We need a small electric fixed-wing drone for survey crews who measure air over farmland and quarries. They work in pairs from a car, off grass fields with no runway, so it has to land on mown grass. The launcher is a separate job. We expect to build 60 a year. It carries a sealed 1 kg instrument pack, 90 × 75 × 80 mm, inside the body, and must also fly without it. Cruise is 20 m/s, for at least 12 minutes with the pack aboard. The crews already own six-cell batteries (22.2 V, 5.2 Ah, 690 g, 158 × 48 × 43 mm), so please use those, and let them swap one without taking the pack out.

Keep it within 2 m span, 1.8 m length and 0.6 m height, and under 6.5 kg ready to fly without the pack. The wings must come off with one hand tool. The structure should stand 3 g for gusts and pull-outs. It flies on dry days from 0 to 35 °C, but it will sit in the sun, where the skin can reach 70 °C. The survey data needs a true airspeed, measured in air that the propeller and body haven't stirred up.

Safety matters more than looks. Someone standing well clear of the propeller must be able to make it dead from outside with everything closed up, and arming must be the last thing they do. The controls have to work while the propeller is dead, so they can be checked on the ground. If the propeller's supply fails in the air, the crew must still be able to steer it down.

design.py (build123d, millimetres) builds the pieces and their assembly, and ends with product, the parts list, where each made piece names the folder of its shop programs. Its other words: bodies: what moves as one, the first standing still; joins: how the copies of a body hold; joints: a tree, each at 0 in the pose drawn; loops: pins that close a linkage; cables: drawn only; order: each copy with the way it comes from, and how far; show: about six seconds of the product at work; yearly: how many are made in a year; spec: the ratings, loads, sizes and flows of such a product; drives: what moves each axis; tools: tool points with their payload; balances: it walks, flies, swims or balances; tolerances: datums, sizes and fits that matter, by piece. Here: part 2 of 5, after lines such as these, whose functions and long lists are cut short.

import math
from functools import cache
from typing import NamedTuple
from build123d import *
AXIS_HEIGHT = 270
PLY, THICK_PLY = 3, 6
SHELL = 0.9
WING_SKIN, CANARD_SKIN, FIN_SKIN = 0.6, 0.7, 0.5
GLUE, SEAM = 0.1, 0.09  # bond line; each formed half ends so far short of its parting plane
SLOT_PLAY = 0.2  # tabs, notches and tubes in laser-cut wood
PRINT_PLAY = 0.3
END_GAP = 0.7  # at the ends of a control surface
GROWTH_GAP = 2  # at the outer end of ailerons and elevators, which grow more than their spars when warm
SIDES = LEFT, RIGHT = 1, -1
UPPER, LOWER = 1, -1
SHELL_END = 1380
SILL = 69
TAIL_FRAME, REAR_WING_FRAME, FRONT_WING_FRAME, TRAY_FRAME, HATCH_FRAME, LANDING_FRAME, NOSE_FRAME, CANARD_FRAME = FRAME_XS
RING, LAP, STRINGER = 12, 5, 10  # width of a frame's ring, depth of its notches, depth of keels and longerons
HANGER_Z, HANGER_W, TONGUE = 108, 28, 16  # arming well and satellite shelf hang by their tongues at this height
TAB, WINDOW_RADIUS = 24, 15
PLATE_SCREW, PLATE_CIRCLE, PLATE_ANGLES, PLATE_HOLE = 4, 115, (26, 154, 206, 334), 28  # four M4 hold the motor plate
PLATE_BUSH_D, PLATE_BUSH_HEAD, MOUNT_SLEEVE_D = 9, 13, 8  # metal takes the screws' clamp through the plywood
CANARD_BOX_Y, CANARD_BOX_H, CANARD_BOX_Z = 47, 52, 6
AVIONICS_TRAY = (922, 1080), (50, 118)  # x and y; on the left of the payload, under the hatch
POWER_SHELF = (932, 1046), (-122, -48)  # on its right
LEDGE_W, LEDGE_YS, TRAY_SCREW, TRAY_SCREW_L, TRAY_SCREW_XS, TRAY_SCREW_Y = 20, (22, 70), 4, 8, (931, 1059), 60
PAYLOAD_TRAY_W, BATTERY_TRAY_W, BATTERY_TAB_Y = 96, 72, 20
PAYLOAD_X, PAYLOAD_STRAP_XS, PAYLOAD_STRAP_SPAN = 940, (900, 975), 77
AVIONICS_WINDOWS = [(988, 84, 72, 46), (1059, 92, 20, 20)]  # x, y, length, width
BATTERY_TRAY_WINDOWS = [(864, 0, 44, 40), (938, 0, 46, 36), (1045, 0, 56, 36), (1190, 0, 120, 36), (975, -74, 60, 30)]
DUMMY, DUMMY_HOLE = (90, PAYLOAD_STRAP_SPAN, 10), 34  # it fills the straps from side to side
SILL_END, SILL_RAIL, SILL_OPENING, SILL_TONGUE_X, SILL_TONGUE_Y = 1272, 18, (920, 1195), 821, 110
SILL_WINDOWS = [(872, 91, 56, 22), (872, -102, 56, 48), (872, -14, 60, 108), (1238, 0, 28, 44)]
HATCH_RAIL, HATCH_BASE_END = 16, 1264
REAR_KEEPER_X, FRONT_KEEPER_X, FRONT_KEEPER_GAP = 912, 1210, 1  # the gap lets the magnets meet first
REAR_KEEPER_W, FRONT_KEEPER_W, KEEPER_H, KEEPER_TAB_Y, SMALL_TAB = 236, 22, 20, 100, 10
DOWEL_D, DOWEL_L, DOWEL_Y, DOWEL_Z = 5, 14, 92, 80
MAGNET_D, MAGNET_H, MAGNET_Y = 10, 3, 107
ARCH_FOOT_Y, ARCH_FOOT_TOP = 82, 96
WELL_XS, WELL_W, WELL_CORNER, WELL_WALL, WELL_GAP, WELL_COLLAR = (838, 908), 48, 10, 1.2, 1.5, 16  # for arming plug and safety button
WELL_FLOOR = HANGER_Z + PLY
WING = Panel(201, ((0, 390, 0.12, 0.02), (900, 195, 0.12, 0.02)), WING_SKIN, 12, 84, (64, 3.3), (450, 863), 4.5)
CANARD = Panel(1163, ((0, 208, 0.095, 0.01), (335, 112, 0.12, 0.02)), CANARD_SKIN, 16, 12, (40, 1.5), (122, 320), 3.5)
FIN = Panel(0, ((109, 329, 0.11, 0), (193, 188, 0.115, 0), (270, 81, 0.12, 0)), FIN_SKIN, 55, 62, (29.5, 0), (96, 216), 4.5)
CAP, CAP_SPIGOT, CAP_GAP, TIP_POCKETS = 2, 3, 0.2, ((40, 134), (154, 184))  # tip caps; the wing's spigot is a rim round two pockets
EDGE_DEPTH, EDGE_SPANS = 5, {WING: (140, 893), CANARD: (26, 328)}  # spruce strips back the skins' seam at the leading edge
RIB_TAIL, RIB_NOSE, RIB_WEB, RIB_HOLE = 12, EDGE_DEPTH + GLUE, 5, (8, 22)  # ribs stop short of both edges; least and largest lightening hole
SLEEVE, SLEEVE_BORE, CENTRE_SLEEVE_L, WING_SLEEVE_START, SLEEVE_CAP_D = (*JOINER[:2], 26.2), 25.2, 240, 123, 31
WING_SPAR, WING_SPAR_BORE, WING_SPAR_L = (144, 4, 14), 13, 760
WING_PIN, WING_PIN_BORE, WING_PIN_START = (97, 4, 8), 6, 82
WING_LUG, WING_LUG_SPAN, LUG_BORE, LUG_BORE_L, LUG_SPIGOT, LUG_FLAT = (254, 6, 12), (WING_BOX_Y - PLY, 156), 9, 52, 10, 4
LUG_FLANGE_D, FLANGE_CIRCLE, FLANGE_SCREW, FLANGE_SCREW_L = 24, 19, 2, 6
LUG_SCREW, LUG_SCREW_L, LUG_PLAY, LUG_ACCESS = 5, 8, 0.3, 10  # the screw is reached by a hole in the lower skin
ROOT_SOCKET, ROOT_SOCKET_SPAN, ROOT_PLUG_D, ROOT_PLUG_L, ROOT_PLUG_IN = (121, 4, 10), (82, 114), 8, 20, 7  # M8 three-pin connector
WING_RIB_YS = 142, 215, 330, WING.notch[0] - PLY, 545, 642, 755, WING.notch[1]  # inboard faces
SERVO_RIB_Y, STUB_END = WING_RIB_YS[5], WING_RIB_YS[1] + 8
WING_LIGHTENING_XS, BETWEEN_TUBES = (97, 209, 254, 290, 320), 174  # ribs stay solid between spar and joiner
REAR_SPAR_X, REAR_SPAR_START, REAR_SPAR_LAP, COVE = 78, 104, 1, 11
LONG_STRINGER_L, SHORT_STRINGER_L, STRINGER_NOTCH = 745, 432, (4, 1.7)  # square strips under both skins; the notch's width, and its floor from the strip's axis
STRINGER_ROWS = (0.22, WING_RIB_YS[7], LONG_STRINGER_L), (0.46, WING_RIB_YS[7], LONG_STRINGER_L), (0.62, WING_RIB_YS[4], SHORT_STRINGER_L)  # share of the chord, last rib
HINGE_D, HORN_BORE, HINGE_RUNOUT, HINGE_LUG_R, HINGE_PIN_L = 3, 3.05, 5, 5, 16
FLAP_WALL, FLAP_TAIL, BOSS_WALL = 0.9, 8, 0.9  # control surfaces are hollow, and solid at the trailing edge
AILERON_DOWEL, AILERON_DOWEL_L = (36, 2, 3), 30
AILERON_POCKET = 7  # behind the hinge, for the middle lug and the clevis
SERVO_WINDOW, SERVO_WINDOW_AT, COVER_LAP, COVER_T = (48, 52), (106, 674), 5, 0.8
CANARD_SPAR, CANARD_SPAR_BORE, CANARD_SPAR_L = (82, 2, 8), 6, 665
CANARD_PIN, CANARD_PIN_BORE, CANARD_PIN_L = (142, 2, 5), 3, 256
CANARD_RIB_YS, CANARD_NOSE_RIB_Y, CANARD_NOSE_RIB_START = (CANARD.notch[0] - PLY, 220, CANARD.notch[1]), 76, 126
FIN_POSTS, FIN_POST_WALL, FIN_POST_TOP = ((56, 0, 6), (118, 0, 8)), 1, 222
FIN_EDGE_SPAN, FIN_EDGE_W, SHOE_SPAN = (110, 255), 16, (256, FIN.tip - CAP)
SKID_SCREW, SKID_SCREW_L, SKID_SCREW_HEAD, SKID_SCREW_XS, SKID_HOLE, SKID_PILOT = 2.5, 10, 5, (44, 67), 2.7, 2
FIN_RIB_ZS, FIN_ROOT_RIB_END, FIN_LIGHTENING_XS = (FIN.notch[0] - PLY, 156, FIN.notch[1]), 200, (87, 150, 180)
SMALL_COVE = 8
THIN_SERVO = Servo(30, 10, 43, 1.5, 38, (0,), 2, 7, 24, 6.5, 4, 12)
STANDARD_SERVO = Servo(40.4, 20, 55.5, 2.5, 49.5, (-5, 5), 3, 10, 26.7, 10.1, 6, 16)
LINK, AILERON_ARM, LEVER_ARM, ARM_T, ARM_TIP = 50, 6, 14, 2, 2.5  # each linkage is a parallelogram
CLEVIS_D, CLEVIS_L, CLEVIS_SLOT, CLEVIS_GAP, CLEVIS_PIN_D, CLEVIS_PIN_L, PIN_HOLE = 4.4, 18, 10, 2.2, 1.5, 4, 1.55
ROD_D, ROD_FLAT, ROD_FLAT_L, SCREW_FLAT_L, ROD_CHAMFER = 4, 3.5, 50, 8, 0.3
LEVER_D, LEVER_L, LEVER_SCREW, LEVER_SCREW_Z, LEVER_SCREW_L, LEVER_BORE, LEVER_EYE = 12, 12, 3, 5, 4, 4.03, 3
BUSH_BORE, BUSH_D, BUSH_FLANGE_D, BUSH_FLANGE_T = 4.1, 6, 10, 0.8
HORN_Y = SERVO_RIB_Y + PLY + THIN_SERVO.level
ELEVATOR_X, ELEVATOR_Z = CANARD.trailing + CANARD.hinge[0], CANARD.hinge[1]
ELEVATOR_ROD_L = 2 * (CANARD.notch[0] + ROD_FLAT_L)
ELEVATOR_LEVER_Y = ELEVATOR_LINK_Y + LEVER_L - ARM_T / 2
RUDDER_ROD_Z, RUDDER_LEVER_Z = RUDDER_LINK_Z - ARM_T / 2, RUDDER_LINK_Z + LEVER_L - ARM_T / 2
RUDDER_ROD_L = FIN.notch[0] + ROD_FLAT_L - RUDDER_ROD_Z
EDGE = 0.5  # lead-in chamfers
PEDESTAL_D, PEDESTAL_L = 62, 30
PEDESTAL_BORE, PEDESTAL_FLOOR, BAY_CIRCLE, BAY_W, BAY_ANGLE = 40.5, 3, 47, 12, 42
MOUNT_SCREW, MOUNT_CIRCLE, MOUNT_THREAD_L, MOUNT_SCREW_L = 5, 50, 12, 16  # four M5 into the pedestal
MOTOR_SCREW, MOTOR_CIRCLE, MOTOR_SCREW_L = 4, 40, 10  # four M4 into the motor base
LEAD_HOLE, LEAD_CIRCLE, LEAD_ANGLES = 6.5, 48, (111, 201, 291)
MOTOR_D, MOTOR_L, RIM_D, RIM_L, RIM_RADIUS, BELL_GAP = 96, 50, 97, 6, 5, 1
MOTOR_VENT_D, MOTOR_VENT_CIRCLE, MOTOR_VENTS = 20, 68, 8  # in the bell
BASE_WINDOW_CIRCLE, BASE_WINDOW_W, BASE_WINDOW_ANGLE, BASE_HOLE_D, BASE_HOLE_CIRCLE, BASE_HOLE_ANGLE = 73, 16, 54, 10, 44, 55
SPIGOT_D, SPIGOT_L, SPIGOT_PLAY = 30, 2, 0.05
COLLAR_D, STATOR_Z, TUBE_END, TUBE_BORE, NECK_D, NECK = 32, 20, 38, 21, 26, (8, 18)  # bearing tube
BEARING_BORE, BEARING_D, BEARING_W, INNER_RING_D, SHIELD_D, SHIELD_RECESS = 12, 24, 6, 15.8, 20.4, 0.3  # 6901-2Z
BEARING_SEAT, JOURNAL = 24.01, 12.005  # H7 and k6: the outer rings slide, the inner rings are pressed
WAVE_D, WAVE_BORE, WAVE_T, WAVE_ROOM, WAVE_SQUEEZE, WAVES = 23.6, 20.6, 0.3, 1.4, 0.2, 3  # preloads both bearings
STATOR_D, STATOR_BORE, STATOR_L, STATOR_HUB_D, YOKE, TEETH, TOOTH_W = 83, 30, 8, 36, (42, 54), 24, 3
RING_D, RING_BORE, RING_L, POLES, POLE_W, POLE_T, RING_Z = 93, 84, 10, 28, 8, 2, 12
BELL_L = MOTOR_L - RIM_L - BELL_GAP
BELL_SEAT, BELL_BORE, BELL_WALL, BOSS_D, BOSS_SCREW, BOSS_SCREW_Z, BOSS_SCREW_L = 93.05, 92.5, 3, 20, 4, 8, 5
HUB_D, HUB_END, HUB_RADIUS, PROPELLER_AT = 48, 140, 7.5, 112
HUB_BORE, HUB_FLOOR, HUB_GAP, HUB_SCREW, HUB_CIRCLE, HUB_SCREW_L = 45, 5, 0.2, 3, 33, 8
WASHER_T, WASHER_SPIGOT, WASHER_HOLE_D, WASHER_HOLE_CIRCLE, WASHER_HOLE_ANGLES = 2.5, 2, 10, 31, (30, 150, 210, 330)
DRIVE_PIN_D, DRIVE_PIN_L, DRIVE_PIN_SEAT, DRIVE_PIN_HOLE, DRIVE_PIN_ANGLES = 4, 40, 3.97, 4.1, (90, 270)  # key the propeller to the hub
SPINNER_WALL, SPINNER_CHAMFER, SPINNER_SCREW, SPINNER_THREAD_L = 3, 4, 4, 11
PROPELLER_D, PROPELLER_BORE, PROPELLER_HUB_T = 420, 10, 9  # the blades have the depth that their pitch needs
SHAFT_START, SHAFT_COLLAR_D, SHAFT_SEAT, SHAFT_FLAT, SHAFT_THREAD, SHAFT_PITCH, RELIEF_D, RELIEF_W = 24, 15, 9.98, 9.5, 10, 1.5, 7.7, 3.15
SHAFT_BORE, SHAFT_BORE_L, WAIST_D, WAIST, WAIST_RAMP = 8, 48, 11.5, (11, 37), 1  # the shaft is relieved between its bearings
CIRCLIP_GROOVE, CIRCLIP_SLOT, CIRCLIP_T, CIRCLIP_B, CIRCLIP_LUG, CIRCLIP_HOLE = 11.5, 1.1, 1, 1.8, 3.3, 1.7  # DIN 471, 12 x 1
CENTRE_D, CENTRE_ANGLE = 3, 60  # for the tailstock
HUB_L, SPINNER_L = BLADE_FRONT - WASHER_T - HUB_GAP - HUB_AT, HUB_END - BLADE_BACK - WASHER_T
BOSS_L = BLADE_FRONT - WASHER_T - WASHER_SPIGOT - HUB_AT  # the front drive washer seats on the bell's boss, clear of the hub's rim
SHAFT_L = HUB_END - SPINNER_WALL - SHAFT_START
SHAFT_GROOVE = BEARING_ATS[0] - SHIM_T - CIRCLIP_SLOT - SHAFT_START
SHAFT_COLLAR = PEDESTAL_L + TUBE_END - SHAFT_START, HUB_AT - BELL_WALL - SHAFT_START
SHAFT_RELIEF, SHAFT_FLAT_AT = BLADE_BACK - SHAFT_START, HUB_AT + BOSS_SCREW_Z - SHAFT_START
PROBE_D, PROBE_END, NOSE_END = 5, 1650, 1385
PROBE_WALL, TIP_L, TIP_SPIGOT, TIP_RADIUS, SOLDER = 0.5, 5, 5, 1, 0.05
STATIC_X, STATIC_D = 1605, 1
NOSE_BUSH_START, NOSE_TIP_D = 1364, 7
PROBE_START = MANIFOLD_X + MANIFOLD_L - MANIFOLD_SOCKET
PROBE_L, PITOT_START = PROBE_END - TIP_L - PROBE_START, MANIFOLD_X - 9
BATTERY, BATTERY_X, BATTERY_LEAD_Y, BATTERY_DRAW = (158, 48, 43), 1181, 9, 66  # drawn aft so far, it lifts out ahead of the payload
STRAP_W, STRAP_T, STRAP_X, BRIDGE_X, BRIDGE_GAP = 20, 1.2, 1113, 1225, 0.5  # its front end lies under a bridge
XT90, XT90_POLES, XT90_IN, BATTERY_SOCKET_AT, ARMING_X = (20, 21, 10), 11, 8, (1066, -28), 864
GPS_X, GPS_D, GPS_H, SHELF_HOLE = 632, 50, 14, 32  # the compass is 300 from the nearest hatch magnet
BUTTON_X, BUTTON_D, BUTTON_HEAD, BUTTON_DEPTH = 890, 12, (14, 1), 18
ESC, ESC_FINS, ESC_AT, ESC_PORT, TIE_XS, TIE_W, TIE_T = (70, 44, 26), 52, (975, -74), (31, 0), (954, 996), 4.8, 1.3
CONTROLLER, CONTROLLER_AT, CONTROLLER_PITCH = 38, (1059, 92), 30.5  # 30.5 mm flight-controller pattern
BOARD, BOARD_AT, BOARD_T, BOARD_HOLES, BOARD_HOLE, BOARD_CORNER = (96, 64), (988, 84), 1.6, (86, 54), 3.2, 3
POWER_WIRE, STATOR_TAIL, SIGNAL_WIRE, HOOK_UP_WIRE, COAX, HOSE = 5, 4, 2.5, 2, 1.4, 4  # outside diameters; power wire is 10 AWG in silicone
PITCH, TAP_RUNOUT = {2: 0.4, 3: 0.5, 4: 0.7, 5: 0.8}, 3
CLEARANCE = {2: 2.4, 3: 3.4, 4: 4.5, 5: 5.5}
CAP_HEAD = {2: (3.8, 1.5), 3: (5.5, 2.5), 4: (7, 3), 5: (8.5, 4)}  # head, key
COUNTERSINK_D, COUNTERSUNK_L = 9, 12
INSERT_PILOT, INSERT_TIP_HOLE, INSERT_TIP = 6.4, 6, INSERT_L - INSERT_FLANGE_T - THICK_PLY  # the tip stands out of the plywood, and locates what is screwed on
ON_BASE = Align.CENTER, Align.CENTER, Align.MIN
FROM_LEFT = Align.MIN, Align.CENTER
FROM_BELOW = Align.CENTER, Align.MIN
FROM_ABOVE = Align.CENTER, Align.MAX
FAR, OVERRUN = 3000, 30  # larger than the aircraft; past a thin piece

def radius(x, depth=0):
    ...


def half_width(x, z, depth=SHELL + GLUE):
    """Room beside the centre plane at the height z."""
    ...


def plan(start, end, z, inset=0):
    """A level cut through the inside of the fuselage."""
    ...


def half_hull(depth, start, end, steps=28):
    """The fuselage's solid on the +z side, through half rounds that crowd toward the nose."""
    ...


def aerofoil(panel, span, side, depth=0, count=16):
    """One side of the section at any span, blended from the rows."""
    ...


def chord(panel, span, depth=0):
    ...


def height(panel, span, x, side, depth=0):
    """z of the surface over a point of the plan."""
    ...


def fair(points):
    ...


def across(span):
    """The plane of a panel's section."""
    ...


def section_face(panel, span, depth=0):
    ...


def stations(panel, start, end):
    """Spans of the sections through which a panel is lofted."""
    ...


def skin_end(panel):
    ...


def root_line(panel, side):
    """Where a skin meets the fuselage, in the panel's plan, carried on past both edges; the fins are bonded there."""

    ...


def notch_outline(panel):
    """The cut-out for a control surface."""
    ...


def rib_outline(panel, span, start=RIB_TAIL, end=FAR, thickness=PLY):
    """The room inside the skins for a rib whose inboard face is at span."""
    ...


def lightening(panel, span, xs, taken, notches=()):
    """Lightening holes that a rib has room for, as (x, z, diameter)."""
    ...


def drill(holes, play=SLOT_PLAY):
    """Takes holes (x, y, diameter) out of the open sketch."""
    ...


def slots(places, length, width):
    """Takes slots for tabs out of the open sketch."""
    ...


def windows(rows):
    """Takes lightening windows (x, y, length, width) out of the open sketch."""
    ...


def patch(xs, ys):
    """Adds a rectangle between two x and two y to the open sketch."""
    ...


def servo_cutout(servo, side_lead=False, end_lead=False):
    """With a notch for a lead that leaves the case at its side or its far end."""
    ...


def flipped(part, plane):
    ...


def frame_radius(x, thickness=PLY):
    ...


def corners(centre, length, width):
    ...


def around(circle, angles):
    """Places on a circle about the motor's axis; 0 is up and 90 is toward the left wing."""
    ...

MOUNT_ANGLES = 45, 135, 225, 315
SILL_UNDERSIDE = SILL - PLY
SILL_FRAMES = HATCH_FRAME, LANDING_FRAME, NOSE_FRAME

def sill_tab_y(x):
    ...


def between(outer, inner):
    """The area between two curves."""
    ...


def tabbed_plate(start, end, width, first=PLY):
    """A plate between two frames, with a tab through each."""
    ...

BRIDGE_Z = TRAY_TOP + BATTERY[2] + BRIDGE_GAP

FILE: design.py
def make_canard_box_plate():
    """Carries the canard spar, an elevator bush and the battery bridge; the left one also the servo."""
    with BuildPart() as plate:
        with BuildSketch():
            with Locations((0, CANARD_BOX_Z)):
                add(tabbed_plate(NOSE_FRAME, CANARD_FRAME, CANARD_BOX_H))
            drill([(CANARD.trailing + CANARD_SPAR[0], *CANARD_SPAR[1:]), (ELEVATOR_X, ELEVATOR_Z, BUSH_D)])
            slots([(BRIDGE_X, BRIDGE_Z + PLY / 2)], SMALL_TAB, PLY)
            with Locations((ELEVATOR_X - LINK, ELEVATOR_Z)):
                add(servo_cutout(STANDARD_SERVO, end_lead=True), mode=Mode.SUBTRACT)
        extrude(amount=PLY)
    return plate.part


def make_battery_bridge():
    """Holds the battery's front end down, and keeps it off the elevator rod."""
    with BuildPart() as bridge:
        with BuildSketch():
            Rectangle(STRAP_W, 2 * CANARD_BOX_Y)
            Rectangle(SMALL_TAB, 2 * (CANARD_BOX_Y + PLY))
        extrude(amount=PLY)
    return bridge.part


def make_dummy_pack():
    """Lies under the payload's straps when the payload is out; a finger lifts it by its hole."""
    with BuildPart() as pack:
        with BuildSketch():
            RectangleRounded(*DUMMY[:2], PLY)
            drill([(0, 0, DUMMY_HOLE)], 0)
        extrude(amount=DUMMY[2])
    return pack.part


BOARD_POSTS = corners(BOARD_AT, *BOARD_HOLES)
CONTROLLER_POSTS = corners(CONTROLLER_AT, CONTROLLER_PITCH, CONTROLLER_PITCH)


def make_avionics_tray():
    """Lies on two ledges and the landing frame; its screws and plugs are all under the hatch opening."""
    with BuildPart() as tray:
        with BuildSketch():
            patch(*AVIONICS_TRAY)
            drill([(x, TRAY_SCREW_Y, INSERT_TIP_HOLE) for x in TRAY_SCREW_XS])
            drill([(*p, CLEARANCE[3]) for p in BOARD_POSTS + CONTROLLER_POSTS], 0)
            windows(AVIONICS_WINDOWS)
        extrude(amount=PLY)
    return tray.part


def make_tray_ledge():
    """Glued under the battery tray's left edge."""
    with BuildPart() as ledge:
        with BuildSketch():
            patch((-LEDGE_W / 2, LEDGE_W / 2), LEDGE_YS)
            drill([(0, TRAY_SCREW_Y, INSERT_PILOT)], 0)
        extrude(amount=THICK_PLY)
    return ledge.part


def strap_slots(xs, y, span, length):
    slots([(x, y + side * (span + PLY + SLOT_PLAY) / 2) for x in xs for side in SIDES], length, PLY)


def make_battery_tray():
    """Carries payload and battery, and on a shelf at its right the speed controller, main fuse and power module."""
    with BuildPart() as tray:
        with BuildSketch():
            with Locations((HATCH_FRAME + PLY, 0)):
                Rectangle(NOSE_FRAME - HATCH_FRAME - PLY, PAYLOAD_TRAY_W, align=FROM_LEFT)
                Rectangle(CANARD_FRAME - HATCH_FRAME - PLY, BATTERY_TRAY_W, align=FROM_LEFT)
            patch(*POWER_SHELF)
            with Locations(*[(HATCH_FRAME + PLY, side * BATTERY_TAB_Y) for side in SIDES], (CANARD_FRAME, 0)):
                Rectangle(2 * PLY, TAB)
            strap_slots([STRAP_X], 0, BATTERY[1], TAB)
            strap_slots(PAYLOAD_STRAP_XS, 0, PAYLOAD_STRAP_SPAN, TAB)
            strap_slots(TIE_XS, ESC_AT[1], ESC[1], TIE_W + 1)
            windows(BATTERY_TRAY_WINDOWS)
        extrude(amount=PLY)
    return tray.part


def make_satellite_shelf():
    with BuildPart() as shelf:
        with BuildSketch():
            patch((GPS_X, TRAY_FRAME), (-HANGER_W / 2, HANGER_W / 2))
            patch((GPS_X, TRAY_FRAME + PLY), (-TONGUE / 2, TONGUE / 2))
            with Locations((GPS_X, 0)):
                Circle(GPS_D / 2)
                Circle(SHELF_HOLE / 2, mode=Mode.SUBTRACT)
        extrude(amount=PLY)
    return shelf.part


# ================================================================ hatch fittings
def make_sill():
    """The rim under the hatch, tabbed on four frames, its edges bevelled for the bond to both shells; its rear deck carries the radios."""
    with BuildPart() as sill:
        with BuildSketch():
            patch((HATCH_FRAME + PLY, SILL_END), (-AXIS_HEIGHT, AXIS_HEIGHT))
            add(plan(*SILL_OPENING, SILL, SILL_RAIL), mode=Mode.SUBTRACT)
            with Locations(*[(SILL_TONGUE_X, side * SILL_TONGUE_Y) for side in SIDES]):
                Rectangle(SILL_RAIL, SILL_RAIL, align=FROM_LEFT)
            slots([(x + PLY / 2, side * sill_tab_y(x)) for x in SILL_FRAMES for side in SIDES], PLY, SMALL_TAB)
            slots([(CANARD_FRAME + PLY / 2, 0)], PLY, TAB)
            slots([(REAR_KEEPER_X + PLY / 2, side * KEEPER_TAB_Y) for side in SIDES] + [(FRONT_KEEPER_X + PLY / 2, 0)], PLY, SMALL_TAB)
            windows(SILL_WINDOWS)
        extrude(amount=PLY)
        with Locations((0, 0, -SILL_UNDERSIDE)):
            add(half_hull(SHELL + GLUE, TRAY_FRAME, SHELL_END), mode=Mode.INTERSECT)
    return sill.part


def make_arming_well():
    """Open to the outside through the hatch's notch. The socket stands on its floor, bonded in a collar; a slot passes its leads."""
    (start, end), (_, long, wide) = WELL_XS, XT90
    middle, socket = ((start + end) / 2, 0), (ARMING_X, 0)
    with BuildPart() as well:
        with BuildSketch(Plane.XY.offset(HANGER_Z)):
            with Locations(middle):
                RectangleRounded(end - start, WELL_W, WELL_CORNER)
        extrude(amount=radius(start) - HANGER_Z)
        add(half_hull(SHELL + WELL_GAP, start - 1, end + 1), mode=Mode.INTERSECT)
        with BuildSketch(Plane.XY.offset(WELL_FLOOR)):
            with Locations(middle):
                RectangleRounded(end - start - 2 * WELL_WALL, WELL_W - 2 * WELL_WALL, WELL_CORNER - WELL_WALL)
        extrude(amount=AXIS_HEIGHT, mode=Mode.SUBTRACT)
        with BuildSketch(Plane.XY.offset(WELL_FLOOR)):
            with Locations(socket):
                RectangleRounded(long + PRINT_PLAY + 2 * WELL_WALL, wide + PRINT_PLAY + 2 * WELL_WALL, WELL_WALL)
                Rectangle(long + PRINT_PLAY, wide + PRINT_PLAY, mode=Mode.SUBTRACT)
        extrude(amount=WELL_COLLAR)
        with BuildSketch(Plane.XY.offset(HANGER_Z)):
            patch((HATCH_FRAME, REAR_KEEPER_X + PLY), (-TONGUE / 2, TONGUE / 2))
        extrude(amount=PLY)
        with BuildSketch(Plane.XY.offset(HANGER_Z)):
            with Locations(socket):
                SlotCenterToCenter(XT90_POLES, POWER_WIRE + 2)
            with Locations((BUTTON_X, 0)):
                Circle((BUTTON_D + PRINT_PLAY) / 2)
        extrude(amount=PLY, mode=Mode.SUBTRACT)
    return well.part


def keeper(width, tab_ys, holes, pillar=False):
    with BuildPart() as part:
        with BuildSketch() as sketch:
            with Locations((0, SILL)):
                Rectangle(width, KEEPER_H, align=FROM_BELOW)
            fillet(sketch.vertices().group_by(Axis.Y)[-1], PLY)
            with Locations(*[(y, SILL) for y in tab_ys]):
                Rectangle(SMALL_TAB, 2 * PLY)
            if pillar:
                patch((-HANGER_W / 2, HANGER_W / 2), (SILL, WELL_FLOOR + PLY))
                with Locations((0, HANGER_Z)):
                    Rectangle(TONGUE + SLOT_PLAY, OVERRUN, align=FROM_BELOW, mode=Mode.SUBTRACT)
            drill(holes)
        extrude(amount=PLY)
    return part.part


REAR_CATCHES = [(side * y, DOWEL_Z, d) for y, d in ((DOWEL_Y, DOWEL_D), (MAGNET_Y, MAGNET_D)) for side in SIDES]
FRONT_CATCH = [(0, DOWEL_Z, DOWEL_D)]
ARCH_X, FORMER_X, HATCH_BASE_TOP = REAR_KEEPER_X + PLY, FRONT_KEEPER_X + PLY + FRONT_KEEPER_GAP, SILL + PLY


def make_rear_keeper():
    """Its pillar carries the front of the arming well; the two magnets face opposite ways, so that their fields cancel at the compass."""
    return keeper(REAR_KEEPER_W, (KEEPER_TAB_Y, -KEEPER_TAB_Y), REAR_CATCHES, pillar=True)


def make_front_keeper():
    return keeper(FRONT_KEEPER_W, (0,), FRONT_CATCH)


def arch_tab_y():
    return half_width(ARCH_X, HATCH_BASE_TOP) - HATCH_RAIL / 2


def make_hatch_base():
    """A horseshoe that slides aft on the sill until the three dowels are home."""
    with BuildPart() as base:
        with BuildSketch():
            add(plan(ARCH_X, HATCH_BASE_END, HATCH_BASE_TOP))
            add(plan(ARCH_X - 1, FORMER_X, HATCH_BASE_TOP, HATCH_RAIL), mode=Mode.SUBTRACT)
            slots([(ARCH_X + THICK_PLY / 2, side * arch_tab_y()) for side in SIDES] + [(FORMER_X + THICK_PLY / 2, 0)], THICK_PLY, THICK_PLY)
        extrude(amount=PLY)
    return base.part


def hatch_segment(x, tab_ys):
    with BuildSketch() as segment:
        Circle(frame_radius(x, THICK_PLY))
        with Locations((0, HATCH_BASE_TOP)):
            Rectangle(FAR, FAR, align=FROM_BELOW, mode=Mode.INTERSECT)
        with Locations(*[(y, HATCH_BASE_TOP) for y in tab_ys]):
            Rectangle(THICK_PLY, 2 * (PLY - SLOT_PLAY))
    return segment.sketch


def make_hatch_arch():
    with BuildSketch() as window:
        Circle(frame_radius(ARCH_X, THICK_PLY) - STRINGER)
        with Locations(*[(side * (ARCH_FOOT_Y + AXIS_HEIGHT / 2), ARCH_FOOT_TOP) for side in SIDES]):
            Rectangle(AXIS_HEIGHT, FAR, align=FROM_ABOVE, mode=Mode.SUBTRACT)
    with BuildPart() as arch:
        with BuildSketch():
            add(hatch_segment(ARCH_X, (arch_tab_y(), -arch_tab_y())))
            add(window.sketch, mode=Mode.SUBTRACT)
            drill(REAR_CATCHES, GLUE)
        extrude(amount=THICK_PLY)
    return arch.part


def make_hatch_former():
    with BuildPart() as former:
        with BuildSketch():
            add(hatch_segment(FORMER_X, (0,)))
            drill(FRONT_CATCH, GLUE)
        extrude(amount=THICK_PLY)
    return former.part


# ================================================================ skins, tips and control surfaces; the left one is drawn, the right one mirrored
LUG_SCREW_Y = WING_RIB_YS[0] + PLY + LUG_PLAY + CAP_HEAD[LUG_SCREW][0] / 2


def lower_skin_openings():
    with BuildSketch() as sketch:
        with Locations(SERVO_WINDOW_AT):
            RectangleRounded(*SERVO_WINDOW, PLY)
        with Locations((WING_LUG[0], LUG_SCREW_Y)):
            Circle(LUG_ACCESS / 2)
    return sketch.sketch


@cache
def skin(panel, side, notched=True):
    sections = []
    for span in stations(panel, panel.root, skin_end(panel)):
        outer, inner = (aerofoil(panel, span, side, depth) for depth in (0, panel.skin))
        sections.append(across(span) * Face(Wire([fair(outer), Edge.make_line(outer[-1], inner[-1]), fair(inner), Edge.make_line(inner[0], outer[0])])))
    root = root_line(panel, side)
    with BuildPart() as part:
        loft(sections)
        split(bisect_by=Plane.XY.offset(side * SEAM), keep=Keep.TOP if side == UPPER else Keep.BOTTOM)
        with BuildSketch():
            with BuildLine():
                Spline(root)
                Polyline(root[-1], (FAR, root[-1][1]), (FAR, 0), (root[0][0], 0), root[0])
            make_face()
            if notched:
                add(notch_outline(panel))
            if (panel, side) == (WING, LOWER):
                add(lower_skin_openings())
        extrude(amount=AXIS_HEIGHT, both=True, mode=Mode.SUBTRACT)
    return part.part


def make_left_wing_upper_skin():
    return skin(WING, UPPER)


def make_left_wing_lower_skin():
    return skin(WING, LOWER)


def make_right_wing_upper_skin():
    return flipped(skin(WING, UPPER), Plane.XZ)


def make_right_wing_lower_skin():
    return flipped(skin(WING, LOWER), Plane.XZ)


def make_left_canard_upper_skin():
    return skin(CANARD, UPPER)


def make_left_canard_lower_skin():
    return skin(CANARD, LOWER)


def make_right_canard_upper_skin():
    return flipped(skin(CANARD, UPPER), Plane.XZ)


def make_right_canard_lower_skin():
    return flipped(skin(CANARD, LOWER), Plane.XZ)


def make_left_upper_fin_skin():
    return skin(FIN, LOWER)


def make_right_upper_fin_skin():
    return skin(FIN, UPPER)


def make_left_lower_fin_skin():
    return skin(FIN, UPPER, notched=False)


def make_right_lower_fin_skin():
    return skin(FIN, LOWER, notched=False)


def tip_cap(panel, sockets):
    """A flat end with a spigot inside the skins and a socket for the spar."""
    shoulder = panel.tip - CAP
    with BuildPart() as cap:
        with BuildSketch(across(panel.tip)):
            add(section_face(panel, panel.tip - CAP / 2))
        extrude(amount=CAP, dir=(0, -1, 0))
        with BuildSketch(across(shoulder)):
            add(rib_outline(panel, shoulder, thickness=0))
            drill(sockets, PRINT_PLAY)
        extrude(amount=CAP_SPIGOT)
    return cap.part


def make_left_wing_tip():
    shoulder = WING.tip - CAP
    with BuildSketch() as pockets:
        for xs in TIP_POCKETS:
            patch(xs, (-OVERRUN, OVERRUN))
        add(section_face(WING, shoulder, WING_SKIN + CAP), mode=Mode.INTERSECT)
    with BuildPart() as cap:
        add(tip_cap(WING, [WING_SPAR]))
        extrude(across(shoulder) * pockets.sketch, CAP_SPIGOT, dir=(0, -1, 0), mode=Mode.SUBTRACT)
    return cap.part


def make_right_wing_tip():
    return flipped(make_left_wing_tip(), Plane.XZ)


def make_left_canard_tip():
    return tip_cap(CANARD, [CANARD_SPAR])


def make_right_canard_tip():
    return flipped(make_left_canard_tip(), Plane.XZ)


def make_fin_tip():
    return tip_cap(FIN, [])


def make_fin_shoe():
    """Fills the lower fin's tip, and ties the skins to the rear post."""
    with BuildPart() as shoe:
        loft([across(span) * rib_outline(FIN, span, thickness=0).face() for span in SHOE_SPAN])
        with BuildSketch(across(SHOE_SPAN[1])):
            with Locations(FIN_POSTS[0][:2]):
                Circle((FIN_POSTS[0][2] + PRINT_PLAY) / 2)
            with Locations(*[(x, 0) for x in SKID_SCREW_XS]):
                Circle(SKID_PILOT / 2)
        extrude(amount=OVERRUN, mode=Mode.SUBTRACT)
    return shoe.part


def make_fin_skid():
    """The lower fin's flat end; it is screwed to the shoe, and renewed when worn."""
    with BuildPart() as skid:
        with BuildSketch():
            add(section_face(FIN, FIN.tip - CAP / 2))
        extrude(amount=CAP, dir=(0, 0, 1))
        with Locations(*[Location((x, 0, 0), (180, 0, 0)) for x in SKID_SCREW_XS]):
            CounterSinkHole(SKID_HOLE / 2, SKID_SCREW_HEAD / 2, counter_sink_angle=90)
    return skid.part


def flap_section(panel, span, depth=0):
    """The section behind the hinge with a round nose; with depth, the room inside it."""
    hinge, tail = panel.hinge[0], FLAP_TAIL * bool(depth)
    upper, lower = ([(x, height(panel, span, x, side) - side * depth) for x in (tail, (tail + hinge) / 2, hinge)] for side in (UPPER, LOWER))
    nose = hinge + (upper[-1][1] - lower[-1][1]) / 2, (upper[-1][1] + lower[-1][1]) / 2
    arcs = [Edge.make_three_point_arc(*points) for points in (upper, (upper[-1], nose, lower[-1]), lower[::-1])]
    return Face(Wire([*arcs, Edge.make_line(lower[0], upper[0])]))


def hollow_flap(panel, closed_end, open_end, web_xs, bosses):
    """A thin shell with upright webs, printed standing on its closed end. Bosses, with pointed ends: x, z, bore and both spans."""
    way = math.copysign(1, open_end - closed_end)
    with BuildPart() as room:
        loft([across(span) * flap_section(panel, span, FLAP_WALL) for span in (closed_end + way * FLAP_WALL, open_end + way)])
        with Locations(*[(x, 0, 0) for x in web_xs]):
            Box(FLAP_WALL, FAR, FAR, mode=Mode.SUBTRACT)
        for x, z, bore, start, end in bosses:
            r, half = bore / 2 + BOSS_WALL, abs(end - start) / 2
            with Locations(Location(across((start + end) / 2)) * Pos(x, z)):
                add(turned([(0, -half - r), (2 * r, -half), (2 * r, half), (0, half + r)]), mode=Mode.SUBTRACT)
    with BuildPart() as flap:
        loft([across(span) * flap_section(panel, span) for span in (closed_end, open_end)])
        add(room.part, mode=Mode.SUBTRACT)
    return flap.part


AILERON_TUBES = (*WING.hinge, HINGE_D), AILERON_DOWEL


def aileron_half(outer_end, horn_end, pocket_end):
    """Open toward the horn, which closes it; the hinge rod runs right through."""
    way = math.copysign(1, horn_end - outer_end)
    bosses = [(*AILERON_TUBES[0], outer_end, horn_end + 2 * way), (*AILERON_DOWEL, horn_end - way * (AILERON_DOWEL_L / 2 + BOSS_WALL), horn_end + 2 * way)]
    with BuildPart() as aileron:
        add(hollow_flap(WING, outer_end, horn_end, [x for x, _, _ in AILERON_TUBES], bosses))
        for (x, z, d), depth in zip(AILERON_TUBES, (FAR, AILERON_DOWEL_L / 2)):
            with Locations(Location(across(horn_end)) * Pos(x, z)):
                Cylinder((d + PRINT_PLAY) / 2, 2 * depth, mode=Mode.SUBTRACT)
        with Locations((WING.hinge[0] - AILERON_POCKET, horn_end, WING.hinge[1])):
            Box(OVERRUN, 2 * abs(horn_end - pocket_end), OVERRUN, align=(Align.MIN, Align.CENTER, Align.CENTER), mode=Mode.SUBTRACT)
    return aileron.part


@cache
def make_left_inner_aileron():
    return aileron_half(WING.notch[0] + END_GAP, HORN_Y - ARM_T / 2 - GLUE, SERVO_RIB_Y - END_GAP)


@cache
def make_left_outer_aileron():
    return aileron_half(WING.notch[1] - GROWTH_GAP, HORN_Y + ARM_T / 2 + GLUE, HORN_Y + CLEVIS_D / 2 + END_GAP)


def make_right_inner_aileron():
    return flipped(make_left_inner_aileron(), Plane.XZ)


def make_right_outer_aileron():
    return flipped(make_left_outer_aileron(), Plane.XZ)


def make_aileron_horn():
    """A rib between the aileron's halves, with the clevis pin above the hinge."""
    with BuildPart() as horn:
        with BuildSketch():
            add(flap_section(WING, HORN_Y))
            drill([AILERON_DOWEL], PRINT_PLAY)
            drill([(*WING.hinge, HORN_BORE), (WING.hinge[0], WING.hinge[1] + AILERON_ARM, PIN_HOLE)], 0)
        extrude(amount=ARM_T)
    return horn.part


def rod_driven_flap(panel, way=1, tip_gap=GROWTH_GAP):
    """A socket for the torque rod at the root, its flat facing that way along x, and a hole for the hinge pin at the tip."""
    inner, outer = panel.notch
    bosses = [(*panel.hinge, ROD_D, inner - 1, inner + ROD_FLAT_L + BOSS_WALL), (*panel.hinge, HINGE_D, outer - HINGE_PIN_L - BOSS_WALL, outer)]
    with BuildPart() as part:
        add(hollow_flap(panel, outer - tip_gap, inner + END_GAP, [panel.hinge[0]], bosses))
        with BuildSketch(across(inner + ROD_FLAT_L + GLUE)):
            with Locations(panel.hinge):
                Circle((ROD_D + SLOT_PLAY) / 2)
                with Locations((way * (ROD_FLAT + GLUE), 0)):
                    Rectangle(ROD_D, ROD_D, mode=Mode.SUBTRACT)
        extrude(amount=ROD_FLAT_L, mode=Mode.SUBTRACT)
        with BuildSketch(across(outer)):
            with Locations(panel.hinge):
                Circle((HINGE_D + PRINT_PLAY) / 2)
        extrude(amount=HINGE_PIN_L, mode=Mode.SUBTRACT)
    return part.part


def make_left_elevator():
    return rod_driven_flap(CANARD)


def make_right_elevator():
    return flipped(rod_driven_flap(CANARD), Plane.XZ)


def make_rudder():
    return rod_driven_flap(FIN, way=-1, tip_gap=END_GAP)


def make_servo_cover():
    with BuildPart() as cover:
        with BuildSketch():
            RectangleRounded(SERVO_WINDOW[0] + 2 * COVER_LAP, SERVO_WINDOW[1] + 2 * COVER_LAP, COVER_LAP)
        extrude(amount=COVER_T)
    return cover.part


# ================================================================ leading edges and stringers
def edge_back(panel):
    """The flat back of a left leading-edge strip, with x along it and z forward, and the strip's length."""
    inner, outer = (Vector(chord(panel, span, panel.skin) - EDGE_DEPTH, span) for span in EDGE_SPANS[panel])
    return Plane(inner, x_dir=outer - inner, z_dir=(outer - inner).cross(Vector(0, 0, 1))), (outer - inner).length


@cache
def leading_edge(panel):
    """Fills the nose inside both skins; each skin laps on it."""
    (back, length), (inner, outer) = edge_back(panel), EDGE_SPANS[panel]
    with BuildPart() as strip:
        loft([back.to_local_coords(across(span) * section_face(panel, span, panel.skin + GLUE)) for span in (inner - EDGE_DEPTH, outer + EDGE_DEPTH)])
        Box(length, OVERRUN, OVERRUN, align=(Align.MIN, Align.CENTER, Align.MIN), mode=Mode.INTERSECT)
    return strip.part


def make_left_wing_leading_edge():
    return leading_edge(WING)


def make_right_wing_leading_edge():
    return flipped(leading_edge(WING), Plane.XZ)


def make_left_canard_leading_edge():
    return leading_edge(CANARD)


def make_right_canard_leading_edge():
    return flipped(leading_edge(CANARD), Plane.XZ)

def fin_nose(span):
    """x at which the inside of a fin is as wide as its leading-edge strip."""
    points = aerofoil(FIN, span, UPPER, FIN.skin + GLUE, 160)
    return next(x0 + (x1 - x0) * (PLY / 2 - z0) / (z1 - z0) for (x0, z0), (x1, z1) in zip(points, points[1:]) if z1 > PLY / 2)


def make_fin_leading_edge():
    """Stands in slots of the ribs, and backs the seam of the skins."""
    start, end = FIN_EDGE_SPAN
    front = [(fin_nose(span), span) for span in (start + (end - start) * k / 6 for k in range(7))]
    with BuildPart() as strip:
        with BuildSketch():
            add(between(front, [(x - FIN_EDGE_W, span) for x, span in front]))
        extrude(amount=PLY, dir=(0, 0, 1))
    return strip.part


def stringer_axis(share, side, span):
    """A stringer runs straight along one share of the wing's chord."""
    x = chord(WING, span) * (1 - share)
    return Vector(x, span, height(WING, span, x, side, WING_SKIN + GLUE) - side * PLY / 2)


def square_strip(length):
    with BuildPart() as strip:
        Box(PLY, PLY, length, align=ON_BASE)
    return strip.part


def make_long_stringer():
    return square_strip(LONG_STRINGER_L)


def make_short_stringer():
    return square_strip(SHORT_STRINGER_L)


# ================================================================ ribs and spars, the same on both sides
def wing_rib(number):
    span = WING_RIB_YS[number - 1]
    inner, outer = WING.notch
    tubes = [WING_SPAR]
    tubes += [SLEEVE] * (span < inner) + [WING_PIN] * (span < STUB_END) + [ROOT_SOCKET] * (span < SERVO_RIB_Y)
    tubes += [(*WING_LUG[:2], LUG_SPIGOT)] * (span < WING_LUG_SPAN[1])
    hinged = span in (inner - PLY, SERVO_RIB_Y, outer)
    servo = [(WING.hinge[0] + LINK + THIN_SERVO.middle, 0, THIN_SERVO.ears)] * (span == SERVO_RIB_Y)
    tail = WING.hinge[0] + COVE if servo else REAR_SPAR_X if inner < span < outer else RIB_TAIL
    notches = [(stringer_axis(share, side, span + PLY / 2), side) for share, last, _ in STRINGER_ROWS if span <= last for side in (UPPER, LOWER)]
    with BuildPart() as rib:
        with BuildSketch():
            add(rib_outline(WING, span, tail))
            for at, side in notches:
                with Locations((at.X, at.Z - side * STRINGER_NOTCH[1])):
                    Rectangle(STRINGER_NOTCH[0], OVERRUN, align=FROM_BELOW if side == UPPER else FROM_ABOVE, mode=Mode.SUBTRACT)
            if servo:
                with Locations((WING.hinge[0] + COVE / 2 + 1, WING.hinge[1])):
                    SlotCenterToCenter(COVE + 2, 2 * HINGE_LUG_R)
                with Locations((WING.hinge[0] + LINK, WING.hinge[1])):
                    add(servo_cutout(THIN_SERVO), mode=Mode.SUBTRACT)
            drill(tubes + [(*WING.hinge, HINGE_D)] * hinged)
            drill(lightening(WING, span, [*WING_LIGHTENING_XS, *[BETWEEN_TUBES] * (span > inner)], tubes + servo, [(at.X, at.Z) for at, _ in notches]), 0)
            with Locations((REAR_SPAR_X + PLY / 2, REAR_SPAR_LAP)):
                Rectangle(PLY + SLOT_PLAY, OVERRUN, align=FROM_ABOVE, mode=Mode.SUBTRACT)
        extrude(amount=PLY)
    return rib.part


def make_wing_rib_1():
    return wing_rib(1)


def make_wing_rib_2():
    return wing_rib(2)


def make_wing_rib_3():
    return wing_rib(3)


def make_wing_rib_4():
    return wing_rib(4)


def make_wing_rib_5():
    return wing_rib(5)


def make_wing_rib_6():
    """The servo rib, with the aileron's middle hinge."""
    return wing_rib(6)


def make_wing_rib_7():
    return wing_rib(7)


def make_wing_rib_8():
    return wing_rib(8)


def make_rear_spar():
    """Comes up into the ribs from below; the pushrod passes over it."""
    start, end = REAR_SPAR_START, WING_RIB_YS[-1] + PLY
    top, bottom = ([(y, height(WING, y, REAR_SPAR_X, side, WING_SKIN + GLUE)) for y in (start, (start + end) / 2, end)] for side in (UPPER, LOWER))
    with BuildPart() as spar:
        with BuildSketch():
            Polygon(*bottom, *top[::-1], align=None)
            with Locations(*[(y + PLY / 2, REAR_SPAR_LAP - GLUE) for y in WING_RIB_YS]):
                Rectangle(PLY + SLOT_PLAY, OVERRUN, align=FROM_BELOW, mode=Mode.SUBTRACT)
            with Locations((HORN_Y, WING.hinge[1] + AILERON_ARM - CLEVIS_D)):
                Rectangle(2 * CLEVIS_D, OVERRUN, align=FROM_BELOW, mode=Mode.SUBTRACT)
        extrude(amount=PLY)
    return spar.part


def make_sleeve_cap():
    """Stops the joiner at the end of the wing's sleeve."""
    with BuildPart() as cap:
        with BuildSketch():
            Circle(SLEEVE_CAP_D / 2)
            Circle(PLY, mode=Mode.SUBTRACT)
        extrude(amount=PLY)
    return cap.part


def small_rib(panel, span, tubes, start=RIB_TAIL, end=FAR, xs=()):
    with BuildPart() as rib:
        with BuildSketch():
            add(rib_outline(panel, span, start, end))
            drill(tubes)
            drill(lightening(panel, span, xs, tubes), 0)
            if panel is FIN and span > FIN_EDGE_SPAN[0]:
                with Locations((fin_nose(span + PLY) - FIN_EDGE_W - GLUE, 0)):
                    Rectangle(OVERRUN, PLY + SLOT_PLAY, align=FROM_LEFT, mode=Mode.SUBTRACT)
        extrude(amount=PLY)
    return rib.part


def make_canard_nose_rib():
    return small_rib(CANARD, CANARD_NOSE_RIB_Y, [CANARD_PIN], CANARD_NOSE_RIB_START)


def make_canard_root_rib():
    return small_rib(CANARD, CANARD_RIB_YS[0], [CANARD_SPAR, CANARD_PIN, (*CANARD.hinge, ROD_D)])


def make_canard_middle_rib():
    return small_rib(CANARD, CANARD_RIB_YS[1], [CANARD_SPAR], CANARD.hinge[0] + SMALL_COVE)


def make_canard_outer_rib():
    return small_rib(CANARD, CANARD_RIB_YS[2], [CANARD_SPAR, (*CANARD.hinge, HINGE_D)])


def make_fin_root_rib():
    return small_rib(FIN, FIN_RIB_ZS[0], [*FIN_POSTS, (*FIN.hinge, ROD_D)], end=FIN_ROOT_RIB_END, xs=FIN_LIGHTENING_XS)


def make_fin_middle_rib():
    return small_rib(FIN, FIN_RIB_ZS[1], FIN_POSTS, FIN.hinge[0] + SMALL_COVE, xs=FIN_LIGHTENING_XS)


def make_fin_outer_rib():
    return small_rib(FIN, FIN_RIB_ZS[2], [*FIN_POSTS, (*FIN.hinge, HINGE_D)])


# ================================================================ turned and milled pieces
def turned(profile):
    """A solid about z from the corners (diameter, z) of its section."""
    with BuildPart() as part:
        with BuildSketch(Plane.XZ):
            Polygon(*[(d / 2, z) for d, z in profile], align=None)
        revolve(axis=Axis.Z)
    return part.part


def rim(part, d, z):
    """The round edges of that diameter at that height."""
    return part.edges().filter_by(GeomType.CIRCLE).filter_by(lambda e: abs(2 * e.radius - d) + (e.arc_center - Vector(0, 0, z)).length < 0.001)


def tube(d, bore, length):
    with BuildPart() as part:
        Cylinder(d / 2, length, align=ON_BASE)
        if bore:
            Hole(bore / 2)
    return part.part


def chamfered_tube(d, bore, length):
    """With a lead-in at each end."""
    with BuildPart() as part:
        add(tube(d, bore, length))
        chamfer(rim(part, d, 0) + rim(part, d, length), ROD_CHAMFER)
    return part.part


def blind_thread(d, depth):
    """A tapped hole along +z, drilled on past the thread's end."""
    core, end = d - PITCH[d], depth + TAP_RUNOUT
    return turned([(0, 0), (d, 0), (d, depth), (core, depth), (core, end), (0, end + 0.3 * core)])


LUG_SHOULDER, LUG_SCREW_AT, WING_LUG_L = (y - WING_LUG_SPAN[0] for y in (WING_RIB_YS[0], LUG_SCREW_Y, WING_LUG_SPAN[1]))


def make_wing_lug():
    """Its flange lies inboard of the box plate, bonded, and clocked by two screws; the wing's root rib is caught between its shoulder
    and the head of a cross screw."""
    d, centre = WING_LUG[2], CENTRE_D / 2 / math.tan(math.radians(CENTRE_ANGLE / 2))
    with BuildPart() as lug:
        add(turned([(0, LUG_BORE_L), (LUG_BORE, LUG_BORE_L), (LUG_BORE, 0), (LUG_FLANGE_D, 0), (LUG_FLANGE_D, PLY), (d, PLY), (d, LUG_SHOULDER),
                    (LUG_SPIGOT, LUG_SHOULDER), (LUG_SPIGOT, WING_LUG_L), (CENTRE_D, WING_LUG_L), (0, WING_LUG_L - centre)]))
        chamfer(rim(lug, LUG_SPIGOT, WING_LUG_L), EDGE)
        with PolarLocations(FLANGE_CIRCLE / 2, 2):
            Hole(FLANGE_SCREW / 2)
        with Locations((LUG_FLAT, 0, LUG_SHOULDER + PLY)):
            Box(d, d, WING_LUG_L, align=(Align.MIN, Align.CENTER, Align.MIN), mode=Mode.SUBTRACT)
        with Locations((0, 0, LUG_SCREW_AT)):
            Cylinder(LUG_SCREW / 2, d, rotation=(0, 90, 0), mode=Mode.SUBTRACT)
    return lug.part


def make_plate_bush():
    """Bonded in the motor plate; the countersunk screw clamps it on the tip of the firewall's insert."""
    d, head, bore, seat = PLATE_BUSH_D - GLUE, PLATE_BUSH_HEAD - GLUE, CLEARANCE[PLATE_SCREW], THICK_PLY - INSERT_TIP
    return turned([(COUNTERSINK_D, 0), (head, 0), (d, (head - d) / 2), (d, THICK_PLY), (INSERT_TIP_HOLE, THICK_PLY), (INSERT_TIP_HOLE, seat), (bore, seat),
                   (bore, (COUNTERSINK_D - bore) / 2)])


def make_rod_bush():
    """Bonded in plywood; a torque rod runs in it."""
    return turned([(BUSH_BORE, -PLY), (BUSH_D, -PLY), (BUSH_D, 0), (BUSH_FLANGE_D, 0), (BUSH_FLANGE_D, BUSH_FLANGE_T), (BUSH_BORE, BUSH_FLANGE_T)])


def torque_rod(length, flats):
    with BuildPart() as rod:
        with BuildSketch(Plane.YZ):
            Circle(ROD_D / 2)
        extrude(amount=length)
        chamfer(rod.edges().filter_by(GeomType.CIRCLE), ROD_CHAMFER)
        for start, end in flats:
            with Locations((start, 0, ROD_FLAT - ROD_D / 2)):
                Box(end - start, ROD_D, ROD_D, align=(Align.MIN, Align.CENTER, Align.MIN), mode=Mode.SUBTRACT)
    return rod.part


def screw_flat(middle):
    return middle - SCREW_FLAT_L / 2, middle + SCREW_FLAT_L / 2


ELEVATOR_FLATS = [(0, ROD_FLAT_L), screw_flat(ELEVATOR_ROD_L / 2 + ELEVATOR_LEVER_Y - LEVER_SCREW_Z), (ELEVATOR_ROD_L - ROD_FLAT_L, ELEVATOR_ROD_L)]
RUDDER_FLATS = [screw_flat(RUDDER_LEVER_Z - LEVER_SCREW_Z - RUDDER_ROD_Z), (RUDDER_ROD_L - ROD_FLAT_L, RUDDER_ROD_L)]


def make_elevator_rod():
    return torque_rod(ELEVATOR_ROD_L, ELEVATOR_FLATS)


def make_rudder_rod():
    return torque_rod(RUDDER_ROD_L, RUDDER_FLATS)


def arm_outline(hub_r, tip_r, reach):
    """A tapered arm along +y."""
    lean = math.asin((hub_r - tip_r) / reach)
    side = Vector(math.cos(lean), math.sin(lean))
    other = Vector(-side.X, side.Y)
    tip = Vector(0, reach)
    with BuildSketch() as sketch:
        with BuildLine():
            Line(side * hub_r, tip + side * tip_r)
            ThreePointArc(tip + side * tip_r, (0, reach + tip_r), tip + other * tip_r)
            Line(tip + other * tip_r, other * hub_r)
            ThreePointArc(other * hub_r, (0, -hub_r), side * hub_r)
        make_face()
    return sketch.sketch


def make_lever():
    """Locked by a set screw on the torque rod's flat."""
    with BuildPart() as lever:
        Cylinder(LEVER_D / 2, LEVER_L - ARM_T, rotation=(0, 0, 90), align=ON_BASE)
        with BuildSketch(Plane.XY.offset(LEVER_L - ARM_T)):
            add(arm_outline(LEVER_D / 2, LEVER_EYE, LEVER_ARM))
            drill([(0, LEVER_ARM, PIN_HOLE)], 0)
        extrude(amount=ARM_T)
        Hole(LEVER_BORE / 2)
        with BuildSketch(Plane.YZ):
            with Locations((0, LEVER_SCREW_Z)):
                Circle(LEVER_SCREW / 2)
        extrude(amount=LEVER_D, mode=Mode.SUBTRACT)
    return lever.part


def lead_places():
    """The three motor leads, in the frame of the drive's pieces."""
    return [(up, left) for left, up in around(LEAD_CIRCLE, LEAD_ANGLES)]


def arc_slot(circle, width, angle):
    with BuildSketch() as sketch:
        SlotArc(CenterArc((0, 0), circle / 2, -angle / 2, angle, mode=Mode.PRIVATE), width)
    return sketch.sketch


def make_pedestal():
    """Each of its four bays takes a motor screw, and three of them a lead."""
    depth = PEDESTAL_L - PEDESTAL_FLOOR
    with BuildPart() as pedestal:
        Cylinder(PEDESTAL_D / 2, PEDESTAL_L, align=ON_BASE)
        Hole(SPIGOT_D / 2)
        chamfer(rim(pedestal, SPIGOT_D, PEDESTAL_L), EDGE)
        with BuildSketch():
            Circle(PEDESTAL_BORE / 2)
            with PolarLocations(0, 4):
                add(arc_slot(BAY_CIRCLE, BAY_W, BAY_ANGLE))
        extrude(amount=depth, mode=Mode.SUBTRACT)
        with PolarLocations(MOUNT_CIRCLE / 2, 4, MOUNT_ANGLES[0]):
            add(blind_thread(MOUNT_SCREW, MOUNT_THREAD_L), mode=Mode.SUBTRACT)
        with PolarLocations(MOTOR_CIRCLE / 2, 4):
            Hole(CLEARANCE[MOTOR_SCREW] / 2)
        with Locations(*lead_places()):
            Hole(LEAD_HOLE / 2)
    return pedestal.part


def make_motor_base():
    """Spigot, front rim and bearing tube; the stator is bonded on the tube against its collar."""
    spigot, seat = SPIGOT_D - SPIGOT_PLAY, STATOR_BORE - SPIGOT_PLAY
    front, back = BEARING_W + WAVE_ROOM - SPIGOT_L, TUBE_END - BEARING_W
    outside = [(spigot, -SPIGOT_L), (spigot, 0), (RIM_D, 0), (RIM_D, RIM_L), (COLLAR_D, RIM_L), (COLLAR_D, NECK[0]), (NECK_D, NECK[0]),
               (NECK_D, NECK[1]), (COLLAR_D, NECK[1]), (COLLAR_D, STATOR_Z), (seat, STATOR_Z), (seat, TUBE_END)]
    inside = [(BEARING_SEAT, TUBE_END), (BEARING_SEAT, back), (TUBE_BORE, back), (TUBE_BORE, front), (BEARING_SEAT, front), (BEARING_SEAT, -SPIGOT_L)]
    with BuildPart() as base:
        add(turned(outside + inside))
        fillet(rim(base, RIM_D, 0), RIM_RADIUS)
        chamfer(rim(base, spigot, -SPIGOT_L) + rim(base, seat, TUBE_END) + rim(base, BEARING_SEAT, -SPIGOT_L) + rim(base, BEARING_SEAT, TUBE_END), EDGE)
        with PolarLocations(MOTOR_CIRCLE / 2, 4):
            Hole(MOTOR_SCREW / 2)
        with BuildSketch():
            with PolarLocations(0, 4, MOUNT_ANGLES[0]):
                add(arc_slot(BASE_WINDOW_CIRCLE, BASE_WINDOW_W, BASE_WINDOW_ANGLE))
        extrude(amount=RIM_L, mode=Mode.SUBTRACT)
        with PolarLocations(BASE_HOLE_CIRCLE / 2, 4, BASE_HOLE_ANGLE):
            Hole(BASE_HOLE_D / 2)
        with Locations(*lead_places()):
            Hole(LEAD_HOLE / 2)
    return base.part


def make_motor_bell():
    """The magnet ring is bonded against the step in its bore; a set screw in the boss bears on the shaft's flat."""
    boss, floor, step = BOSS_D - SPIGOT_PLAY, BELL_L - BELL_WALL, RING_Z + RING_L
    outside = [(MOTOR_D, 0), (MOTOR_D, BELL_L - RIM_L), (RIM_D, BELL_L - RIM_L), (RIM_D, BELL_L), (boss, BELL_L), (boss, BELL_L + BOSS_L)]
    inside = [(PROPELLER_BORE, BELL_L + BOSS_L), (PROPELLER_BORE, floor), (BELL_BORE, floor), (BELL_BORE, step), (BELL_SEAT, step), (BELL_SEAT, 0)]
    with BuildPart() as bell:
        add(turned(outside + inside))
        fillet(rim(bell, RIM_D, BELL_L), RIM_RADIUS)
        chamfer(rim(bell, boss, BELL_L + BOSS_L) + rim(bell, BELL_SEAT, 0) + rim(bell, PROPELLER_BORE, floor), EDGE)
        with PolarLocations(MOTOR_VENT_CIRCLE / 2, MOTOR_VENTS):
            Hole(MOTOR_VENT_D / 2)
        with PolarLocations(HUB_CIRCLE / 2, 4, MOUNT_ANGLES[0]):
            Hole(CLEARANCE[HUB_SCREW] / 2)
        with BuildSketch(Plane.YZ):
            with Locations((0, BELL_L + BOSS_SCREW_Z)):
                Circle(BOSS_SCREW / 2)
        extrude(amount=BOSS_D, mode=Mode.SUBTRACT)
    return bell.part


def make_motor_shaft():
    """Its collar stands between the rear bearing and the bell; the propeller nut, at 20 N m, clamps the bell's boss and the propeller against it."""
    groove, relief = (SHAFT_GROOVE, SHAFT_GROOVE + CIRCLIP_SLOT), (SHAFT_RELIEF, SHAFT_RELIEF + RELIEF_W)
    steps = [(JOURNAL, 0, groove[0]), (CIRCLIP_GROOVE, *groove), (JOURNAL, groove[1], WAIST[0]), (WAIST_D, WAIST[0] + WAIST_RAMP, WAIST[1] - WAIST_RAMP),
             (JOURNAL, WAIST[1], SHAFT_COLLAR[0]), (SHAFT_COLLAR_D, *SHAFT_COLLAR),
             (SHAFT_SEAT, SHAFT_COLLAR[1], relief[0]), (RELIEF_D, *relief), (SHAFT_THREAD, relief[1], SHAFT_L)]
    with BuildPart() as shaft:
        add(turned([(0, SHAFT_BORE_L + 0.3 * SHAFT_BORE), (SHAFT_BORE, SHAFT_BORE_L), (SHAFT_BORE, 0),
                    *[(d, z) for d, start, end in steps for z in (start, end)], (0, SHAFT_L)]))
        chamfer(rim(shaft, JOURNAL, 0), EDGE)
        chamfer(rim(shaft, SHAFT_THREAD, SHAFT_L), 2 * EDGE)
        with Locations((SHAFT_FLAT - SHAFT_THREAD / 2, 0, SHAFT_FLAT_AT)):
            Box(ROD_D, SHAFT_THREAD, SCREW_FLAT_L, align=(Align.MIN, Align.CENTER, Align.CENTER), mode=Mode.SUBTRACT)
        with Locations(Location((0, 0, SHAFT_L), (180, 0, 0))):
            add(blind_thread(SPINNER_SCREW, SPINNER_THREAD_L), mode=Mode.SUBTRACT)
    return shaft.part


def make_propeller_hub():
    with BuildPart() as hub:
        add(turned([(BOSS_D, 0), (HUB_D, 0), (HUB_D, HUB_L), (HUB_BORE, HUB_L), (HUB_BORE, HUB_FLOOR), (BOSS_D, HUB_FLOOR)]))
        chamfer(rim(hub, BOSS_D, 0) + rim(hub, HUB_BORE, HUB_L), EDGE)
        with PolarLocations(HUB_CIRCLE / 2, 4, MOUNT_ANGLES[0]):
            Hole(HUB_SCREW / 2)
        with PolarLocations(HUB_CIRCLE / 2, 2, DRIVE_PIN_ANGLES[0]):
            Hole(DRIVE_PIN_SEAT / 2)
    return hub.part


DRIVE_WASHER_BORE, DRIVE_WASHER_SPIGOT = PROPELLER_BORE + GLUE, HUB_BORE - GLUE


def make_drive_washer():
    """One on each face of the propeller; the spigots centre hub and spinner."""
    top = WASHER_T + WASHER_SPIGOT
    with BuildPart() as washer:
        add(turned([(DRIVE_WASHER_BORE, 0), (HUB_D, 0), (HUB_D, WASHER_T), (DRIVE_WASHER_SPIGOT, WASHER_T), (DRIVE_WASHER_SPIGOT, top),
                    (DRIVE_WASHER_BORE, top)]))
        chamfer(rim(washer, DRIVE_WASHER_SPIGOT, top), EDGE)
        with PolarLocations(HUB_CIRCLE / 2, 2, DRIVE_PIN_ANGLES[0]):
            Hole(DRIVE_PIN_HOLE / 2)
        with Locations(*[Rot(0, 0, angle) * Pos(WASHER_HOLE_CIRCLE / 2, 0) for angle in WASHER_HOLE_ANGLES]):
            Hole(WASHER_HOLE_D / 2)
    return washer.part


def make_spinner():
    floor = SPINNER_L - SPINNER_WALL
    with BuildPart() as spinner:
        add(turned([(HUB_BORE, 0), (HUB_D, 0), (HUB_D, SPINNER_L), (0, SPINNER_L), (0, floor), (HUB_BORE - 2 * SPINNER_CHAMFER, floor),
                    (HUB_BORE, floor - SPINNER_CHAMFER)]))
        fillet(rim(spinner, HUB_D, SPINNER_L), HUB_RADIUS)
        chamfer(rim(spinner, HUB_BORE, 0), EDGE)
        with Locations((0, 0, SPINNER_L)):
            CounterSinkHole(CLEARANCE[SPINNER_SCREW] / 2, COUNTERSINK_D / 2, counter_sink_angle=90)
    return spinner.part


def nose_bush_profile():
    """Diameter and z: a cone bonded inside the shells, and the point of the nose."""
    inside = lambda x: (round(2 * radius(x, SHELL + GLUE), 1) - GLUE, x - NOSE_BUSH_START)
    land, shoulder = NOSE_BUSH_START + 1, SHELL_END + CAP_GAP
    return [(inside(land)[0], 0), inside(land), inside(shoulder), (NOSE_TIP_D, NOSE_END - NOSE_BUSH_START - 3), (NOSE_TIP_D - 1, NOSE_END - NOSE_BUSH_START)]


def make_nose_bush():
    with BuildPart() as bush:
        add(turned([(0, 0), *nose_bush_profile(), (0, NOSE_END - NOSE_BUSH_START)]))
        Hole((PROBE_D + SOLDER) / 2)
    return bush.part


def make_probe_tube():
    """Static pressure enters by four holes and runs aft round the pitot tube."""
    with BuildPart() as probe:
        add(tube(PROBE_D, PROBE_D - 2 * PROBE_WALL, PROBE_L))
        with Locations((0, 0, STATIC_X - PROBE_START)):
            for turn in ((90, 0, 0), (0, 90, 0)):
                Cylinder(STATIC_D / 2, 2 * PROBE_D, rotation=turn, mode=Mode.SUBTRACT)
    return probe.part
